Builders of indoor low-voltage switchboards need to measure the current in their main busbars, for ammeters and energy meters that take 5 A. They need a window current transformer: a unit that the busbar passes through, with two terminals for the meter's wires. One is slid over each phase before the bars are bolted up, and the phases stand side by side. It then runs continuously for years in still air at up to 40 °C.

Fitters connect the meter with ordinary tools. The metering company must be able to close the terminals and seal them with a wire, so that tampering shows. The unit stands on a panel on steel feet or is clamped to the bar. Both come from an existing kit, whose interfaces are given below.

| Subject | Target or limit |
|---|---|
| Volume | 20,000 a year |
| Conductor | one to three bars 120 x 10 mm, 10 mm apart; opening 122 x 52 mm clear |
| Measurement | 1000/5 A, 10 VA, class 0.5 to IEC 61869-2, 50 Hz |
| Insulation | 0.66 kV system; 3 kV for one minute; at least 8 mm through air from bar to secondary |
| Fault current | 60 kA for 1 s |
| Size | at most 190 mm across the bar's width, 170 mm up from the panel, 55 mm along the bar |
| Mass | at most 1.3 kg |
| Meter wires | up to 4 mm², or M4 ring lugs up to 8 mm wide; tightened to 1.2 N m |
| Protection | IP20 with the terminals closed |
| Feet | two pockets 11 x 3.5 mm near the base, 54 mm apart, open to both faces |
| Bar clamps | two grooves 10 mm wide and 2.5 mm deep in one long wall of the opening, 54 mm apart |

---

**What the brief fixes**

The bar is a single primary turn, so 1000/5 A means 200 secondary turns. A burden of 10 VA at 5 A is 0.4 ohm, or 2 V. The winding adds about 0.2 ohm, so the core must supply about 3 V. The mechanical loads are 1.2 N m on each terminal and the coil's weight in transit. The hard electrical point is 8 mm of air between a bare bar and a coil that should sit close to it.

**1. A rectangular ring round a flat bar**

A round core is the easiest to wind. It would have to clear the corners of the window's wall, which lie on a 138 mm circle. With 13.8 mm of coil and 2 mm of case on each side it is already 169 mm high, and 17 mm of terminals makes 186 mm. The limit is 170 mm. The core therefore follows the window, with an opening of 138 x 88 mm.

**2. A core without a gap**

A split core could be fitted round a bolted bar, but the brief doesn't need that. A total gap of only 0.05 mm at 0.36 T takes 14 A peak, or 10 A rms. That is 1 % of the primary, or about 34 minutes of phase error on a resistive burden, where class 0.5 allows 30. The core is therefore one wound strip of grain-oriented steel, 0.3 mm thick.

- The section is 9 x 22 mm, about 188 mm² of steel at 95 % fill.
- Flux density is 3 / (4.44 x 50 x 200 x 188e-6) = 0.36 T, far below saturation.
- A squarer 14 x 14 mm section would shorten each turn by 6 mm but widen the case from 169 to 179 mm. Phases stand side by side, so width is worth more than depth.
- The limbs are slightly bowed, so that winding tension presses the strip's layers together.

**3. One open layer of wire**

Enamelled wire of 1.3 mm carries 5 / 1.33 = 3.8 A/mm². The core's opening is 419 mm round, so 200 turns lie 2.1 mm apart. At the inside corners they close up to 2.1 x 4.25 / 6 = 1.5 mm, which still clears the wire. With a 4 mm corner radius instead of 6 they would overlap. Under the wire lies 1 mm of crepe paper, which covers the core's edges. About 14.6 m of wire is 0.19 ohm cold, so it loses roughly 6 W warm.

**4. A dry case in two equal halves**

Filling the case with resin would hold the coil and insulate it. But the case takes up about 0.8 litre, and its parts fill less than half of that. Another 0.4 litre of resin brings 1.1 kg to at least 1.5 kg, over the limit. The coil stays dry.

The case parts at mid-depth. Each half is the same moulding, turned over. The terminals and the cover's nut then drop into half seats that are open to the joint, and the mould needs no slides. A tray with a lid would need two moulds and side openings for the terminals.

Ribs and hollow buttresses in the coil's opening centre it within 0.5 mm. Foam pads, 5 mm thick and squeezed to 3.6 mm, hold it along the bar. Half the depth is 2 floor + 5 rib + 3.6 pad + 13.4 coil = 24 mm.

**5. Eight millimetres through a 2.5 mm wall**

The joint runs right through the tunnel round the bar. With a plain butt joint, air from bar to winding would be 2.5 mm of wall plus about 1.2 mm at the tightest point, near the window's corners. So the tunnel's ends are lapped: a 6 mm tongue on one half enters a rebate in the other. The way through is about 1.2 + 6 + 1.2 mm, and with the gap to the coil it comes to about 9 mm. The lap runs 6 mm down each side, beyond which the coil is far enough away for a butt joint. The tunnel wall is 2.5 mm, so that it can be halved at the lap.

**6. Terminals that can't turn in plastic**

Each terminal is a tapped brass insert with a square head and a square collar, gripped by their flats at the joint. A round neck between them passes the wall, which is 1.8 to 1.9 mm thick there. The head is sunk 2 mm and the collar is 2.2 mm long. At 1.2 N m the side flats press the plastic with 6 x 1200 / (8² x 4.2) = 27 MPa, against about 40 MPa for ABS.

The contact face stands 1 mm above the plinth. A bought M4 x 10 screw with a captive square washer clamps the wire. Opened by 2.8 mm for the thickest conductor, it still has about 6 mm in the thread.

**7. A cover that seals and fits only lengthwise**

A fence of 29 x 26.5 mm stands between the terminals. The cover is 27 mm wide inside, so it goes on only lengthwise. One M3 screw draws it down to a captive nut. The screw's head and two fins on the cover have holes in line for the sealing wire. Four arches, 6.5 x 7 mm, let wires out on both sides and keep fingers out.

**Making 20,000 a year**

- Shells (2): injection moulded flame-retardant ABS; 2 mm outer walls, draft, cored bosses.
- Cover: injection moulded flame-retardant polycarbonate; 1.5 mm walls, arches open to the rim, side pins for the sealing holes.
- Core: strip wound on a mandrel, tail spot welded, annealed; this asks for round corners and an even build.
- Wrap, winding and end tape: laid by shuttle, then varnished; the opening must pass the shuttle.
- Terminals (2): turned from 8 mm square brass bar, nickel plated.
- Sealing screw: cold headed, thread rolled, cross-drilled.
- Pads (4): die cut from self-adhesive foam.
- Bought: four 3.5 x 16 tapping screws, two terminal screws with washers, one M3 nut, the printed mounting instructions (not in the model yet).

**Assembly**

1. Tape the core, wind it, tape over the first and last turns and varnish.
2. Solder the leads to the loose terminals, away from the plastic. Each has 14 mm of wire for an 11.8 mm span, so it isn't taut.
3. Stick pads on the ribs of both shells.
4. Lay the coil over the rear shell's stops, press the terminals into their seats and drop in the nut.
5. Close the front shell and drive two case screws from each face.
6. Test insulation and accuracy.
7. Fit the terminal screws, cover and sealing screw.
8. Pack the unit with its printed mounting instructions.

**Check against the brief**

| Target | Verdict |
|---|---|
| Volume | suited to 20,000 a year; not costed |
| Opening | met as drawn: 122 x 52 mm at the joint, its narrowest place; nothing is to spare, so the moulding tolerance must lie wholly above these sizes |
| Ratio | met: 200 turns |
| Class 0.5 at 10 VA | to be tested |
| 8 mm through air | met: about 9 mm with the coil against its stops |
| 3 kV for one minute | to be tested |
| 60 kA for 1 s | to be tested; 300 A in the secondary would need 180 V and the core gives about 16 V, so it saturates and limits the current |
| Continuous duty at 40 °C | to be tested with a warm bar; the winding's rise is estimated at 30 K |
| Size | met: 169 x 154 x 48 mm, over the sealing screw, which leaves 16 mm of height for the kit's feet |
| Mass | met: about 1.1 kg |
| Ring lugs | met: 8.4 mm between the washer's lips |
| Wires to 4 mm² | to be tested: between the screw's thread and a lip there are 2.2 mm, so the lip presses on a 2.8 mm stranded wire, which must flatten under it; if it doesn't, the washer needs 2 x (2 + 2.8) = 9.6 mm between its lips |
| 1.2 N m | met by calculation: 27 MPa, against about 40 MPa for ABS at room temperature; to be confirmed by test, also at 40 °C |
| IP20, sealable | met: the largest openings to live parts are about 7 mm, and IP20 allows less than 12.5 mm |
| Ordinary tools | met: the terminal and sealing screws have cross recesses |
| Bar clamps | met: grooves 10 x 2.5 mm at their narrowest, 54 mm apart |
| Feet | met: pockets 11 x 3.5 mm at the joint, their narrowest place, 54 mm apart; draft adds 2 x 24 x tan 0.6° = 0.5 mm, so they are 11.5 x 4 mm at the faces, where the feet sit looser, and the fit of the kit's feet is to be tested; pockets of 11 x 3.6 mm at the faces would narrow to 10.5 x 3.1 mm at the joint, too small for the feet |

Weak spots, open until the buyer has agreed to what they ask:

- The outer seam is a plain butt joint, only 3.6 mm from the winding at the case's ends when the coil lies against its stops. Bare bars of other phases must stay 6 mm off those faces, for 3.6 + 6 = 9.6 mm, and the mounting instructions packed with each unit must say so. With the cases side by side, a neighbour's bar is at least (169 - 122) / 2 = 23.5 mm off.
- An open secondary makes dangerous voltages, so the fitter must short it outside before disconnecting the meter. The switchboard builder must run the meter's leads through a sealable shorting terminal block. The mounting instructions must call for it, and for shorting there before the meter comes off.
- The coil can't be repaired. A failed unit is replaced whole, with the bar dead and unbolted.

design.py (build123d, millimetres) builds the pieces and their assembly, and ends with product, the parts list, where each made piece names the folder of its shop programs. Its other words: bodies: what moves as one, the first standing still; joins: how the copies of a body hold; joints: a tree, each at 0 in the pose drawn; after: joints that move first; holds_by: the pair that keeps a setting, or hand, or load; stops: copies that meet at the end of a range; couples: gears, screws, belts and cables; order: each copy with the way it comes from, and how far; show: about six seconds of the product at work; comes_out: pulls right out; in_place: wound, tied or threaded where it sits; yearly: how many are made in a year; spec: the ratings, loads, sizes and flows of such a product; tools: tool points with their payload; harnesses: wires and cables with their ends, holds and runs, cut to length.

FILE: design.py
"""Low-voltage window current transformer, 0.66 kV, 1000/5 A, 10 VA, class 0.5. It lies flat, terminals toward +x."""
from build123d import *


# Shell: both halves come from one mould, the upper one is turned over about x
CASE_X, CASE_Y, HALF = 137, 169, 24
WALL, RIB, DRAFT, BORE_DRAFT, PLAY = 2, 1.5, 1, 0.6, 0.1
CORNER_R, EDGE_R = 3, 1
WINDOW_X, WINDOW_Y, MOUTH = 52, 122, 2  # CT window for up to three bars 120 x 10
TUNNEL_WALL = 2.5
LAP_H, LAP_L = 6, 6  # the tunnel's ends are lapped: 9 of clearance and 10 of creepage from bar to winding
LEAD_IN, LEAD_IN_ANGLE, TIP = 1, 15, 0.3  # on all that meets as the case shuts
STOP_Z, STOP_T, STOP_PLAY = 17.5, 1.2, 0.5  # stops in the coil's eye
END_RIBS, END_RIB_PITCH, BUTTRESS_W, BUTTRESS_PITCH = 10, 4, 14, 102
MOUNT_PITCH = 54  # of the foot pockets and the clamp grooves; feet and bar clamps are a loose kit
GROOVE_W, GROOVE_DEEP = 10, 2.5
FOOT_X, FOOT_T, FOOT_W = -64.1, 3.5, 11  # at the joint, the pockets' narrowest place; draft opens them to 4 x 11.5 at the faces
FIELD_DEEP = 0.4
FIELDS = [(57, 0, 12.5, 42), (54, 30, 7, 7), (54, -30, 7, 7), (-53, 0, 10.5, 15)]  # rating plate and polarity fields: x, y, sizes
BOSS_X, BOSS_Y, BOSS_D, WELL_D = 58.5, 73, 11, 8
HEAD_BOSSES = [(BOSS_X, -BOSS_Y), (-BOSS_X, BOSS_Y)]  # two screws enter from each face
PILOT_BOSSES = [(x, -y) for x, y in HEAD_BOSSES]
HEAD_WELL, PILOT_WELL, CLEAR_D, PILOT_D = 19, 15, 3.9, 2.8
SPIGOT_D, SPIGOT_H = 6, 1.5
PLINTH_Y, PLINTH_Z, PLINTH_H, PLINTH_WALL = 60, 30.5, 3.5, 3
PLINTH_X = CASE_X / 2 + PLINTH_H
FENCE_Y, FENCE_Z, FENCE_H = 29, 26.5, 3.5  # parts the terminals; the cover passes over it only lengthwise

# Terminals
TERMINAL_PITCH = 44
SQUARE, NECK_D, FACE_D = 8, 7, 9  # only the corners are coned, so that a wire beside the screw lies on the flat
HEAD_L, NECK_L, TAIL_L = 3, 2, 3.5
HEAD_SUNK, COLLAR_L, CHEEK_T = 2, 2.5, 4  # the flats of the sunk head and the collar sit between cheeks without play
NECK_PLAY = 0.3  # off the collar, so that the neck slips over the drafted wall under the head
FACE_UP = HEAD_L - HEAD_SUNK
NECK_X = PLINTH_X - HEAD_SUNK - NECK_L
SOLDER_D, SOLDER_W = 6, 1.5  # a groove in the middle of the tail takes the lead's loop
M4, M4_PITCH, TERMINAL_SCREW_L = 4, 0.7, 10  # ISO 261 M4, for a wire to 4 mm2 or a ring lug to 8 wide
SHANK_D, SHANK_L, WASHER_HOLE = 3.5, 1, 3.7  # the thread is rolled after the washer is on, and keeps it captive
WASHER_W, WASHER_L, WASHER_T, WASHER_R = 10, 8.5, 0.8, 1.5
LIP_H = 0.7  # two turned-down edges keep the wire in
WIRE_GAP = 2.8  # the thickest conductor

# Cover, sealing screw and nut
COVER_Y, COVER_Z, COVER_H, COVER_WALL, COVER_R = 59.5, 30, 12, 1.5, 2
COVER_EDGE_R, PILLAR_D = 0.8, 6
SADDLE_H, SADDLE_FLOOR, SADDLE_TOP = 7, 18, 23
FIN_PITCH, FIN_T, FIN_H = 23.5, 1.5, 3.5
ARCH_W, ARCH_H = 6.5, 7  # opened to pass a sleeved M4 lug
SEAL_HOLE, SEAL_HOLE_UP, COVER_HOLE = 1.6, 1.7, 3.4
M3, M3_PITCH, SEAL_L, SEAL_HEAD_D, SEAL_HEAD_L, SEAL_EDGE = 3, 0.5, 12, 5.5, 6.5, 0.4  # tightened to 0.2 N m; the next stock length up, so that it passes through its nut
CROSS_L, CROSS_W, CROSS_DEEP = 3.8, 0.8, 2  # a tapered cross recess, drawn with straight walls
NUT_AF, NUT_T, NUT_WALL, NUT_HOUSE = 5.5, 2.4, 1.5, 10  # ISO 4032 M3

# Coil: a strip-wound core with bowed limbs, taped, under one open layer of wire
EYE_X, EYE_Y, EYE_R, LONG_BOW_R, SHORT_BOW_R = 88, 138, 6, 540, 240
CORE_BUILD, CORE_H, STRIP_T = 9, 22, 0.3  # 0.38 T at the rated burden, warm
WRAP_T = 1  # crepe paper
PRIMARY_AMPS, SECONDARY_AMPS, WIRE_D = 1000, 5, 1.3
TURNS = PRIMARY_AMPS // SECONDARY_AMPS
LAYER_T, BED_T, CROWN_W = 1.4, 0.7, 1.2  # each turn stands as a flat crown out of the layer's room
OVER_WIRE = WRAP_T + LAYER_T  # from the steel to the coil's outside
TAPE_L, TAPE_T = 41, 0.5  # crepe paper, between the leads
TAPE_BOW = TAPE_L ** 2 / (8 * LONG_BOW_R)
LEAD_L = 14  # free, in a bow from the tape's edge to the terminal's tail
PAD_L, PAD_W, PAD_R, PAD_T, PAD_Z = 40, 15, 2, 5, 7  # firm EPDM foam on the end ribs, between stops and wall, squeezed by 28%
PAD_Y = EYE_Y / 2 + 5

UP = (Align.CENTER, Align.CENTER, Align.MIN)
DOWN = (Align.CENTER, Align.CENTER, Align.MAX)
JOINT = Plane.XY.offset(HALF)


def pair(x, pitch):
    return [(x, -pitch / 2), (x, pitch / 2)]


def shell_outside():
    """The half case as a solid, with all that is formed from its face."""
    with BuildPart() as body:
        with BuildSketch(JOINT):
            RectangleRounded(CASE_X, CASE_Y, CORNER_R)
        extrude(amount=-HALF, taper=DRAFT)
        fillet(faces().sort_by(Axis.Z)[0].edges(), EDGE_R)
        # Window with a chamfered mouth and two clamp grooves
        with BuildSketch(JOINT):
            Rectangle(WINDOW_X, WINDOW_Y)
        extrude(amount=-HALF, taper=-DRAFT, mode=Mode.SUBTRACT)
        chamfer(faces().sort_by(Axis.Z)[0].inner_wires()[0].edges(), MOUTH)
        with BuildSketch(JOINT), Locations(pair(WINDOW_X / 2, MOUNT_PITCH)):
            Rectangle(2 * GROOVE_DEEP, GROOVE_W)
        extrude(amount=-HALF, taper=-DRAFT, mode=Mode.SUBTRACT)
        # Terminal plinth, with the fence on it, chamfered to guide the cover
        for x, high, wide, deep in (CASE_X / 2, PLINTH_H, PLINTH_Y, PLINTH_Z), (PLINTH_X, FENCE_H, FENCE_Y, FENCE_Z):
            with BuildSketch(JOINT), Locations((x, 0)):
                Rectangle(2 * high, wide)
            extrude(amount=-deep / 2, taper=BORE_DRAFT)
        chamfer(faces().sort_by(Axis.X)[-1].edges().sort_by(Axis.Z)[:-1], LEAD_IN)
        # Foot pockets, marking fields and screw wells
        with BuildSketch(JOINT), Locations(pair(FOOT_X, MOUNT_PITCH)):
            Rectangle(FOOT_T, FOOT_W)
        extrude(amount=-HALF, taper=-BORE_DRAFT, mode=Mode.SUBTRACT)
        with BuildSketch():
            for x, y, *size in FIELDS:
                with Locations((x, y)):
                    Rectangle(*size)
        extrude(amount=FIELD_DEEP, taper=5, mode=Mode.SUBTRACT)
        for bosses, deep in (HEAD_BOSSES, HEAD_WELL), (PILOT_BOSSES, PILOT_WELL):
            with BuildSketch(), Locations(bosses):
                Circle(WELL_D / 2)
            extrude(amount=deep, taper=DRAFT, mode=Mode.SUBTRACT)
    return body.part


def coil_stops():
    """Ribs on the tunnel's ends and hollow buttresses on its sides centre the coil by its eye."""
    top, rim = Plane.XY.offset(STOP_Z), -OVER_WIRE - STOP_PLAY
    with BuildPart() as stops:
        with BuildSketch(top):
            with Locations(pair(0, BUTTRESS_PITCH)):
                Rectangle(EYE_X, BUTTRESS_W)
            with Locations(pair(0, EYE_Y)), GridLocations(END_RIB_PITCH, 0, END_RIBS, 1):
                Rectangle(STOP_T, EYE_Y - WINDOW_Y)
        extrude(amount=-STOP_Z, taper=-BORE_DRAFT)
        for deep, out in (0, -LEAD_IN / 2), (LEAD_IN, 0), (STOP_Z, 2 * PLAY):
            with BuildSketch(top.offset(-deep)):
                add(eye(rim + out))
        loft(ruled=True, mode=Mode.INTERSECT)
        with BuildSketch(top):
            with Locations(pair(0, BUTTRESS_PITCH)):
                Rectangle(EYE_X, BUTTRESS_W - 2 * STOP_T)
            add(eye(rim - RIB), mode=Mode.INTERSECT)
        extrude(amount=-STOP_Z, taper=BORE_DRAFT, mode=Mode.SUBTRACT)
    return stops.part


def shell_room():
    """The room for the coil, between outer wall, tunnel, bosses, pocket walls and stops."""
    deep, inside, between = HALF - WALL, CASE_X / 2 - WALL, TERMINAL_PITCH - SQUARE - 2 * CHEEK_T
    with BuildPart() as room:
        with BuildSketch(JOINT):
            RectangleRounded(CASE_X - 2 * WALL, CASE_Y - 2 * WALL, CORNER_R - WALL)
        extrude(amount=-deep, taper=DRAFT)
        with BuildSketch(JOINT):
            RectangleRounded(WINDOW_X + 2 * TUNNEL_WALL, WINDOW_Y + 2 * TUNNEL_WALL, TUNNEL_WALL)
            with Locations(HEAD_BOSSES + PILOT_BOSSES):
                Circle(BOSS_D / 2)
        extrude(amount=-deep, taper=-DRAFT, mode=Mode.SUBTRACT)
        fillet(faces().sort_by(Axis.Z)[0].edges(), WALL / 4)
        with BuildSketch(JOINT):
            with Locations(pair(WINDOW_X / 2, MOUNT_PITCH)):
                RectangleRounded(2 * (GROOVE_DEEP + TUNNEL_WALL), GROOVE_W + 2 * TUNNEL_WALL, WALL)
            with Locations(pair(FOOT_X, MOUNT_PITCH)):
                Rectangle(FOOT_T + 2 * RIB, FOOT_W + 2 * RIB)
        extrude(amount=-deep, taper=-DRAFT, mode=Mode.SUBTRACT)
        add(coil_stops(), mode=Mode.SUBTRACT)
        # The end ribs run on, low, to the outer wall and carry the pads
        with BuildSketch(Plane.XY.offset(PAD_Z)), GridLocations(END_RIB_PITCH, 0, END_RIBS, 1):
            Rectangle(STOP_T, CASE_Y)
        extrude(amount=-PAD_Z, taper=-BORE_DRAFT, mode=Mode.SUBTRACT)
        # Two cheeks flank each terminal, as far in as its collar
        with BuildSketch(JOINT), Locations(pair(NECK_X, TERMINAL_PITCH)), Locations(pair(0, SQUARE + CHEEK_T)):
            Rectangle(2 * COLLAR_L, CHEEK_T)
        extrude(amount=-deep, taper=-BORE_DRAFT, mode=Mode.SUBTRACT)
        # The plinth is hollow, but for the cheeks and the nut's housing
        with BuildSketch(JOINT):
            with Locations(pair(NECK_X - COLLAR_L, TERMINAL_PITCH)):
                Rectangle(2 * (COLLAR_L + 2 * PLAY), SQUARE)
            with Locations(pair(inside, (NUT_HOUSE + between) / 2)):
                Rectangle(2 * (PLINTH_X - PLINTH_WALL - inside), (between - NUT_HOUSE) / 2)
            with Locations((PLINTH_X - NUT_WALL - NUT_T / 2 - PLAY, 0)):
                Rectangle(NUT_T, M3)
        extrude(amount=WALL - PLINTH_Z / 2, taper=BORE_DRAFT)
        # The fence is an open frame
        with BuildSketch(JOINT), Locations((PLINTH_X + FENCE_H, 0)):
            Rectangle(2 * FENCE_H, FENCE_Y - 2 * WALL)
        extrude(amount=RIB - FENCE_Z / 2, taper=BORE_DRAFT)
    return room.part


def lap(end, inner, outer, long):
    """A band round one end of the window, from inner to outer off its edge, with legs that run long down its sides."""
    with BuildSketch() as strip:
        RectangleRounded(WINDOW_X + 2 * outer, WINDOW_Y + 2 * outer, outer)
        RectangleRounded(WINDOW_X + 2 * inner, WINDOW_Y + 2 * inner, inner, mode=Mode.SUBTRACT)
        with Locations((0, end * WINDOW_Y / 2)):
            Rectangle(CASE_X, 2 * long, mode=Mode.INTERSECT)
    return strip.sketch


def make_shell():
    plinth = Plane((PLINTH_X, 0, HALF), x_dir=(0, 1, 0), z_dir=(1, 0, 0))
    with BuildPart() as shell:
        add(shell_outside())
        add(shell_room(), mode=Mode.SUBTRACT)
        # A spigot on each pilot boss bottoms in a socket of the other half; the screw's thread starts below it
        with Locations(JOINT), Locations(PILOT_BOSSES):
            Cylinder(SPIGOT_D / 2, SPIGOT_H, align=UP)
        chamfer(faces().group_by(Axis.Z)[-1].edges(), TIP)
        with Locations(JOINT), Locations(PILOT_BOSSES):
            Cylinder(CLEAR_D / 2, SPIGOT_H, align=UP, mode=Mode.SUBTRACT)
            Cone((PILOT_D - PLAY) / 2, (PILOT_D + PLAY) / 2, HALF - PILOT_WELL, align=DOWN, mode=Mode.SUBTRACT)
        with Locations(JOINT), Locations(HEAD_BOSSES):
            CounterBoreHole(CLEAR_D / 2, SPIGOT_D / 2 + PLAY, SPIGOT_H)
        # A tongue at one end of the tunnel enters the rebate at the other half's end
        with BuildSketch(JOINT):
            add(lap(1, TUNNEL_WALL / 2 + PLAY, TUNNEL_WALL, LAP_L))
        extrude(amount=LAP_H, taper=BORE_DRAFT)
        chamfer(faces().sort_by(Axis.Z)[-1].edges(), TIP)
        with BuildSketch(JOINT):
            add(lap(-1, TUNNEL_WALL / 2 - PLAY, 2 * TUNNEL_WALL, LAP_L + 3 * PLAY))
        extrude(amount=-LAP_H - 3 * PLAY, taper=BORE_DRAFT, mode=Mode.SUBTRACT)
        # Half seats: the terminals' necks and heads, with a flared mouth, the sealing screw and its nut
        with BuildSketch(plinth):
            Circle(COVER_HOLE / 2)
            with GridLocations(TERMINAL_PITCH, 0, 2, 1):
                Circle(NECK_D / 2 + PLAY)
        extrude(amount=2 * PLINTH_H, both=True, mode=Mode.SUBTRACT)
        for wide, deep, taper in (SQUARE, SQUARE / 2 + PLAY, BORE_DRAFT), (SQUARE + LEAD_IN / 2, LEAD_IN, LEAD_IN_ANGLE):
            with BuildSketch(JOINT), Locations(pair(NECK_X + NECK_L + COLLAR_L, TERMINAL_PITCH) + pair(NECK_X - COLLAR_L, TERMINAL_PITCH)):
                Rectangle(2 * COLLAR_L, wide)
            extrude(amount=-deep, taper=taper, mode=Mode.SUBTRACT)
        with BuildSketch(plinth.offset(-NUT_WALL)):
            RegularPolygon(NUT_AF / 2 + PLAY, 6, major_radius=False)
        extrude(amount=-NUT_T - 2 * PLAY, mode=Mode.SUBTRACT)
    return shell.part


def eye(out):
    """The core's opening, grown all round by out."""
    with BuildSketch() as outline:
        Rectangle(CASE_X, CASE_Y)
        for side in 1, -1:
            with Locations((side * (LONG_BOW_R - EYE_X / 2), 0)):
                Circle(LONG_BOW_R + out, mode=Mode.INTERSECT)
            with Locations((0, side * (SHORT_BOW_R - EYE_Y / 2))):
                Circle(SHORT_BOW_R + out, mode=Mode.INTERSECT)
        fillet(vertices().filter_by(lambda v: abs(v.Y) > EYE_Y / 4), EYE_R + out)
    return outline.sketch


def ring(cover):
    """The core's ring, grown on every face by cover."""
    with BuildPart() as body:
        with BuildSketch():
            add(eye(CORE_BUILD + cover))
            add(eye(-cover), mode=Mode.SUBTRACT)
        extrude(amount=CORE_H / 2 + cover, both=True)
    return body.part


def make_core():
    return ring(0)


def make_core_wrap():
    with BuildPart() as wrap:
        add(ring(WRAP_T))
        fillet(faces().filter_by(Plane.XY).edges(), WRAP_T)
        add(ring(0), mode=Mode.SUBTRACT)
    return wrap.part


def turn_places():
    """The turns, evenly spaced round the core's opening with x outward."""
    rim = eye(0).wire()
    steps = [(n + 0.5) / TURNS for n in range(TURNS)]
    return [Plane(rim @ u, x_dir=(rim % u).rotate(Axis.Z, -90)).location for u in steps]


def band(outer, inner, wide, bow=0):
    """A band round a limb, from inner to outer off the steel; x = 0 is the core's inner face."""
    with BuildPart() as loop:
        with BuildSketch(Plane.XZ), Locations(((CORE_BUILD - bow) / 2, 0)):
            RectangleRounded(CORE_BUILD + bow + 2 * outer, CORE_H + 2 * outer, outer)
            RectangleRounded(CORE_BUILD + bow + 2 * inner, CORE_H + 2 * inner, inner, mode=Mode.SUBTRACT)
        extrude(amount=wide / 2, both=True)
    return loop.part


def make_winding():
    """The room that one enamelled wire and its varnish fill, in a layer all round the ring"""
    with BuildPart() as winding:
        with BuildSketch():
            add(eye(CORE_BUILD + WRAP_T + BED_T))
            add(eye(-WRAP_T - BED_T), mode=Mode.SUBTRACT)
        extrude(amount=CORE_H / 2 - WRAP_T, both=True)
        add(ring(WRAP_T), mode=Mode.SUBTRACT)
        with Locations(turn_places()):
            add(band(OVER_WIRE, OVER_WIRE - WIRE_D, CROWN_W), clean=False)
    return winding.part


def make_end_tape():
    """The paper between the terminals lies over the first and last turns, and anchors both leads"""
    return band(OVER_WIRE + TAPE_T, OVER_WIRE, TAPE_L, TAPE_BOW)


def make_packing_pad():
    with BuildPart() as pad:
        with BuildSketch():
            RectangleRounded(PAD_L, PAD_W, PAD_R)
        extrude(amount=PAD_T)
    return pad.part


def make_terminal():
    """Turned from square bar; z = 0 is the underside of the head. The flats of head and collar take the screw's torque."""
    with BuildPart() as terminal:
        Box(SQUARE, SQUARE, HEAD_L, align=UP)
        Cone(FACE_D / 2 + HEAD_L, FACE_D / 2, HEAD_L, align=UP, mode=Mode.INTERSECT)
        Cylinder(NECK_D / 2, NECK_L + COLLAR_L + TAIL_L, align=DOWN)
        with Locations((0, 0, -NECK_L - NECK_PLAY)):
            Box(SQUARE, SQUARE, COLLAR_L - NECK_PLAY, align=DOWN)
        with Locations((0, 0, -NECK_L - COLLAR_L - TAIL_L / 2)):
            Cylinder(NECK_D, SOLDER_W, mode=Mode.SUBTRACT)
            Cylinder(SOLDER_D / 2, SOLDER_W)
        Hole(M4 / 2)
    return terminal.part


def make_clamp_washer():
    """The terminal screw's own clamp plate; with no wire under it, its lips straddle the terminal's head."""
    with BuildPart() as washer:
        with BuildSketch(Plane.XZ):
            with Locations((0, (WASHER_T - LIP_H) / 2)):
                Rectangle(WASHER_W, WASHER_T + LIP_H)
            fillet(vertices().group_by(Axis.Y)[-1], WASHER_T)
            with Locations((0, -LIP_H / 2)):
                Rectangle(WASHER_W - 2 * WASHER_T, LIP_H, mode=Mode.SUBTRACT)
        extrude(amount=WASHER_L, both=True)
        with BuildSketch():
            RectangleRounded(WASHER_W, WASHER_L, WASHER_R)
        extrude(amount=HEAD_L, both=True, mode=Mode.INTERSECT)
        Hole(WASHER_HOLE / 2)
    return washer.part


def cover_form(wall):
    """The cap with its lowered middle, wall inside its outer faces."""
    with BuildPart() as form:
        with BuildSketch():
            RectangleRounded(COVER_Y - 2 * wall, COVER_Z - 2 * wall, COVER_R - wall / 2)
        extrude(amount=COVER_H - wall, taper=DRAFT)
        floor, top, low, high = SADDLE_FLOOR / 2 + wall, SADDLE_TOP / 2 + wall, SADDLE_H - wall, COVER_H - wall
        with BuildSketch(Plane.XZ):
            Polygon((-floor, low), (floor, low), (top, high), (-top, high), align=None)
            fillet(vertices().group_by(Axis.Y)[0], COVER_EDGE_R)
        extrude(amount=COVER_Z, both=True, mode=Mode.SUBTRACT)
        fillet(faces().group_by(Axis.Z)[-1].edges(), COVER_EDGE_R)
    return form.part


def make_terminal_cover():
    with BuildPart() as cover:
        add(cover_form(0))
        # Two fins across the lowered middle, pierced for the sealing wire
        with BuildSketch(Plane.XY.offset(SADDLE_H)), Locations(pair(0, FIN_PITCH)):
            Rectangle(SADDLE_TOP, FIN_T)
        extrude(amount=FIN_H, taper=DRAFT)
        with Locations((0, 0, SADDLE_H + SEAL_HOLE_UP)):
            Cylinder(SEAL_HOLE / 2, COVER_Z, rotation=(90, 0, 0), mode=Mode.SUBTRACT)
        add(cover_form(COVER_WALL), mode=Mode.SUBTRACT)
        # A pillar carries the sealing screw's load down to the plinth
        with BuildSketch(Plane.XY.offset(SADDLE_H)):
            Circle(PILLAR_D / 2)
        extrude(amount=-SADDLE_H, taper=DRAFT)
        Hole(COVER_HOLE / 2)
        # Wire arches in both long sides
        with BuildSketch(Plane.XZ), GridLocations(TERMINAL_PITCH, 0, 2, 1):
            with BuildLine():
                r = ARCH_W / 2
                sides = Polyline((-r, ARCH_H - r), (-r - PLAY, 0), (r + PLAY, 0), (r, ARCH_H - r))
                TangentArc(sides @ 1, sides @ 0, tangent=sides % 1)
            add(make_face(mode=Mode.PRIVATE))
        extrude(amount=COVER_Z, both=True, mode=Mode.SUBTRACT)
    return cover.part


def cross(long):
    """A cross recess, seen from above."""
    with BuildSketch() as recess:
        Rectangle(long, CROSS_W)
        Rectangle(CROSS_W, long)
        RegularPolygon(long / 3, 4)
    return recess.sketch


def make_sealing_screw():
    with BuildPart() as screw:
        Cylinder(SEAL_HEAD_D / 2, SEAL_HEAD_L, align=UP)
        Cylinder(M3 / 2, SEAL_L, align=DOWN)
        ends = faces().sort_by(Axis.Z)
        chamfer(ends[0].edges() + ends[-1].edges(), SEAL_EDGE)
        with BuildSketch(Plane.XY.offset(SEAL_HEAD_L)):
            add(cross(CROSS_L))
        extrude(amount=-CROSS_DEEP, mode=Mode.SUBTRACT)
        with Locations((0, 0, SEAL_HOLE_UP)):
            Cylinder(SEAL_HOLE / 2, 2 * SEAL_HEAD_D, rotation=(90, 0, 0), mode=Mode.SUBTRACT)
    return screw.part


def pan_screw(d, long, head_d, head_h, tip_d, tip_l):
    with BuildPart() as screw:
        with BuildSketch(Plane.XZ):
            Polygon((0, -long), (tip_d / 2, -long), (d / 2, tip_l - long), (d / 2, 0), (head_d / 2, 0), (head_d / 2, head_h), (0, head_h), align=None)
            fillet(vertices().group_by(Axis.X)[-1].sort_by(Axis.Y)[-1], head_h / 2)
        revolve()
        with BuildSketch(Plane.XY.offset(head_h)):
            add(cross(d))
        extrude(amount=-CROSS_DEEP, mode=Mode.SUBTRACT)
    return screw.part


def make_terminal_screw():
    with BuildPart() as screw:
        add(pan_screw(M4, TERMINAL_SCREW_L, 8, 3.1, 3.1, 0.5))  # head to ISO 7045
        Cylinder(M4, SHANK_L, align=DOWN, mode=Mode.SUBTRACT)
        Cylinder(SHANK_D / 2, SHANK_L, align=DOWN)
    return screw.part


def make_case_screw():
    return pan_screw(3.5, 16, 6.6, 2.9, 0.7, 2.8)  # tapping screw 3.5x16


def make_cover_nut():
    with BuildPart() as nut:
        with BuildSketch():
            RegularPolygon(NUT_AF / 2, 6, major_radius=False)
        extrude(amount=NUT_T)
        Hole(M3 / 2)
    return nut.part


def on_plinth(y, out):
    """A place on the shells' joint, out from the plinth's face, with z pointing away from the case."""
    return Location(Plane((PLINTH_X + out, y, HALF), x_dir=(0, 1, 0), z_dir=(1, 0, 0)))


SIDES = [Location(), Location((0, 0, 2 * HALF), (180, 0, 0))]  # rear and front half
TERMINAL_Y = [TERMINAL_PITCH / 2, -TERMINAL_PITCH / 2]  # S1, S2

if __name__ == "__main__":
    shell, pad, case_screw = make_shell(), make_packing_pad(), make_case_screw()
    terminal, washer, terminal_screw = make_terminal(), make_clamp_washer(), make_terminal_screw()
    assembly = Compound(children=[
        *[side * shell for side in SIDES],  # Shell
        Location((0, 0, HALF)) * make_core(),  # Core-1
        Location((0, 0, HALF)) * make_core_wrap(),  # Core wrap-1
        Location((0, 0, HALF)) * make_winding(),  # Winding-1
        Location((EYE_X / 2, 0, HALF)) * make_end_tape(),  # End tape-1
        *[side * Location((0, y, PAD_Z)) * pad for side in SIDES for y in (-PAD_Y, PAD_Y)],  # Packing pad
        *[side * Location((x, y, HEAD_WELL), (180, 0, 0)) * case_screw for side in SIDES for x, y in HEAD_BOSSES],  # Case screw
        *[on_plinth(y, -HEAD_SUNK) * terminal for y in TERMINAL_Y],  # Terminal
        *[on_plinth(y, FACE_UP) * washer for y in TERMINAL_Y],  # Clamp washer
        *[on_plinth(y, FACE_UP + WASHER_T) * terminal_screw for y in TERMINAL_Y],  # Terminal screw
        on_plinth(0, -NUT_WALL - NUT_T) * make_cover_nut(),  # Cover nut-1
        on_plinth(0, 0) * make_terminal_cover(),  # Terminal cover-1
        on_plinth(0, SADDLE_H) * make_sealing_screw(),  # Sealing screw-1
    ])

OUT = [1, 0, 0]
SEMS = {"bought": "SEMS terminal screw M4x10 with captive square wire clamp", "material": "steel", "finish": "nickel"}
TERMINAL_OPEN = round(360 * WIRE_GAP / M4_PITCH)
TERMINAL_OUT = int(360 * TERMINAL_SCREW_L / M4_PITCH)
COVER_OFF = 40
SEAL_FREE = 360 * (SEAL_L - SADDLE_H - NUT_WALL) / M3_PITCH  # the screw has left its nut
SEAL_OUT = SEAL_FREE + 360 * COVER_OFF / M3_PITCH  # from there it only rides in the cover, and needn't turn
LEAD_WAYS = [-1, 1]  # S1 leaves the coil's rear edge, S2 its front edge
LEAD_X = EYE_X / 2 + CORE_BUILD + OVER_WIRE - TAPE_BOW
SOLDER_X = NECK_X - COLLAR_L - TAIL_L / 2

product = {
    "name": "Window current transformer 1000/5 A",
    "yearly": 20000,
    "pieces": {
        "Shell": {"folder": "shell", "material": "ABS V0", "finish": "#e6e7eb plastic"},
        "Core": {"folder": "core", "material": "grain-oriented electrical steel", "finish": "steel"},
        "Core wrap": {"folder": "core_wrap", "material": "insulation winding", "finish": "#b9855c plastic"},  # varnished paper
        "Winding": {"folder": "winding", "material": "copper winding", "finish": "copper"},
        "End tape": {"folder": "end_tape", "material": "insulation winding", "finish": "#b9855c plastic"},
        "Packing pad": {"folder": "packing_pad", "material": "foam", "finish": "grey foam"},
        "Terminal": {"folder": "terminal", "material": "brass C360", "finish": "nickel",
                     "threads": [{"male": False, "d": M4, "pitch": M4_PITCH, "from": [0, 0, HEAD_L], "to": [0, 0, -NECK_L - COLLAR_L - TAIL_L]}]},
        "Terminal cover": {"folder": "terminal_cover", "material": "PC V0", "finish": "#24568f plastic"},
        "Sealing screw": {"folder": "sealing_screw", "material": "cold-heading steel C10C", "finish": "nickel",
                          "threads": [{"male": True, "d": M3, "pitch": M3_PITCH, "from": [0, 0, -2 * M3_PITCH], "to": [0, 0, -SEAL_L]}]},
        "Terminal screw": {**SEMS, "grams": 2, "threads": [{"male": True, "d": M4, "pitch": M4_PITCH, "from": [0, 0, -SHANK_L], "to": [0, 0, -TERMINAL_SCREW_L]}]},
        "Clamp washer": {**SEMS, "grams": 0.6},
        "Case screw": {"bought": "TAPPING 3.5x16"},
        "Cover nut": {"bought": "ISO4032 M3"},
    },
    "bodies": {"case": [], "cover": ["Terminal cover-1"], "seal": ["Sealing screw-1"],
               **{f"screw S{n}": [f"Terminal screw-{n}"] for n in (1, 2)}, **{f"washer S{n}": [f"Clamp washer-{n}"] for n in (1, 2)}},
    "joins": [["Core wrap-1", "Core-1", "glue"], ["Winding-1", "Core wrap-1", "glue"], ["End tape-1", "Winding-1", "glue"],  # wound on tight, then varnished
              *[[f"Packing pad-{n}", f"Shell-{(n + 1) // 2}", "glue"] for n in (1, 2, 3, 4)]],  # the foam is self-adhesive
    "joints": [
        {"name": "cover", "type": "slide", "on": "case", "moves": "cover", "at": [PLINTH_X, 0, HALF], "axis": OUT, "range": [0, COVER_OFF],
         "comes_out": True, "after": {"seal": SEAL_OUT}, "holds_by": ["Sealing screw-1", "Terminal cover-1"]},
        {"name": "seal", "type": "screw", "on": "case", "moves": "seal", "at": [PLINTH_X, 0, HALF], "axis": OUT, "pitch": M3_PITCH, "range": [0, SEAL_OUT], "comes_out": True},
        *[{"name": f"clamp{n}", "type": "slide", "on": "case", "moves": f"washer S{n}", "at": [PLINTH_X, y, HALF], "axis": OUT,
           "range": [0, TERMINAL_SCREW_L], "comes_out": True} for n, y in enumerate(TERMINAL_Y, 1)],
        *[{"name": f"S{n}", "type": "hinge", "on": f"washer S{n}", "moves": f"screw S{n}", "at": [PLINTH_X, y, HALF], "axis": OUT,
           "range": [0, TERMINAL_OUT], "comes_out": True, "after": {"seal": SEAL_OUT, "cover": COVER_OFF}} for n, y in enumerate(TERMINAL_Y, 1)],
    ],
    "couples": [{"follows": f"clamp{n}", "drive": f"S{n}", "ratio": M4_PITCH / 360, "between": [f"Terminal-{n}", f"Terminal screw-{n}"]} for n in (1, 2)],
    "stops": [{"joint": "cover", "at": 0, "between": ["Terminal cover-1", "Shell-1"]},
              {"joint": "seal", "at": 0, "between": ["Sealing screw-1", "Terminal cover-1"]},
              *[{"joint": f"clamp{n}", "at": 0, "between": [f"Clamp washer-{n}", f"Terminal-{n}"]} for n in (1, 2)]],
    "harnesses": [{"name": f"Lead S{n}", "after": "Terminal-2",
                   "ends": {"coil": {"on": "Winding-1", "by": "lead", "at": [LEAD_X, y, HALF + way * CORE_H / 2], "out": [1, 0, way / 3]},
                            "terminal": {"on": f"Terminal-{n}", "by": "solder", "at": [SOLDER_X, y, HALF + way * SOLDER_D / 2], "out": [0, 0, way]}},  # 23 more are looped in the groove
                   "runs": [["coil", LEAD_L, "terminal"]],
                   "wires": [[f"S{n}", "coil.1", "terminal.1", "AWG16 enamelled orange", SECONDARY_AMPS]]}  # the winding's own 1.3 wire
                  for n, y, way in zip((1, 2), TERMINAL_Y, LEAD_WAYS)],
    "order": [
        {"put": ["Shell-1"]},
        {"put": ["Packing pad-1", "Packing pad-2"], "from": [0, 0, 1], "travel": 30},
        {"group": "coil", "steps": [{"put": ["Core-1"]}, {"put": ["Core wrap-1"], "in_place": "wound"}, {"put": ["Winding-1"], "in_place": "wound"},
                                    {"put": ["End tape-1"], "in_place": "wound"},
                                    {"put": ["Terminal-1", "Terminal-2"], "from": OUT, "travel": 20}]},  # soldered on, away from the plastic
        {"put": ["@coil"], "from": [0, 0, 1], "travel": 30},
        {"put": ["Cover nut-1"], "from": [0, 0, 1], "travel": 20},
        {"group": "front", "steps": [{"put": ["Shell-2"]},
                                     {"put": ["Packing pad-3", "Packing pad-4"], "from": [0, 0, -1], "travel": 30}]},
        {"put": ["@front"], "from": [0, 0, 1], "travel": 80},
        {"put": ["Case screw-3", "Case screw-4"], "from": [0, 0, 1], "travel": 40},
        {"put": ["Case screw-1", "Case screw-2"], "from": [0, 0, -1], "travel": 40},
        *[{"put": [f"Terminal screw-{n}", f"Clamp washer-{n}"], "from": OUT, "travel": 25} for n in (1, 2)],
        {"put": ["Terminal cover-1"], "from": OUT, "travel": COVER_OFF},
        {"put": ["Sealing screw-1"], "from": OUT, "travel": 30},
    ],
    "show": [{"move": {"seal": SEAL_FREE}, "seconds": 1}, {"move": {"seal": SEAL_OUT, "cover": COVER_OFF}, "seconds": 1},
             {"move": {"S1": TERMINAL_OPEN, "S2": TERMINAL_OPEN}, "seconds": 1.2},
             {"move": {"S1": 0, "S2": 0}, "seconds": 1.2},
             {"move": {"seal": SEAL_FREE, "cover": 0}, "seconds": 1}, {"move": {"seal": 0}, "seconds": 1}],
    "spec": {"size": [154, 169, 48], "volts": 660, "amps": PRIMARY_AMPS, "hz": 50, "ka": 60, "watts_lost": 6, "cooling": "AN", "ip": 20, "grams": 1100,
             "swap": {"pull": [0, 0, 1], "grip": "Shell-2", "live": False, "tools": True},
             "loads": [{"joint": f"S{n}", "newton_metres": 1.2} for n in (1, 2)],
             "mates": [["Shell-1", "CT window 120"], ["Terminal-1", "M4"], ["Terminal-2", "M4"]]},
}
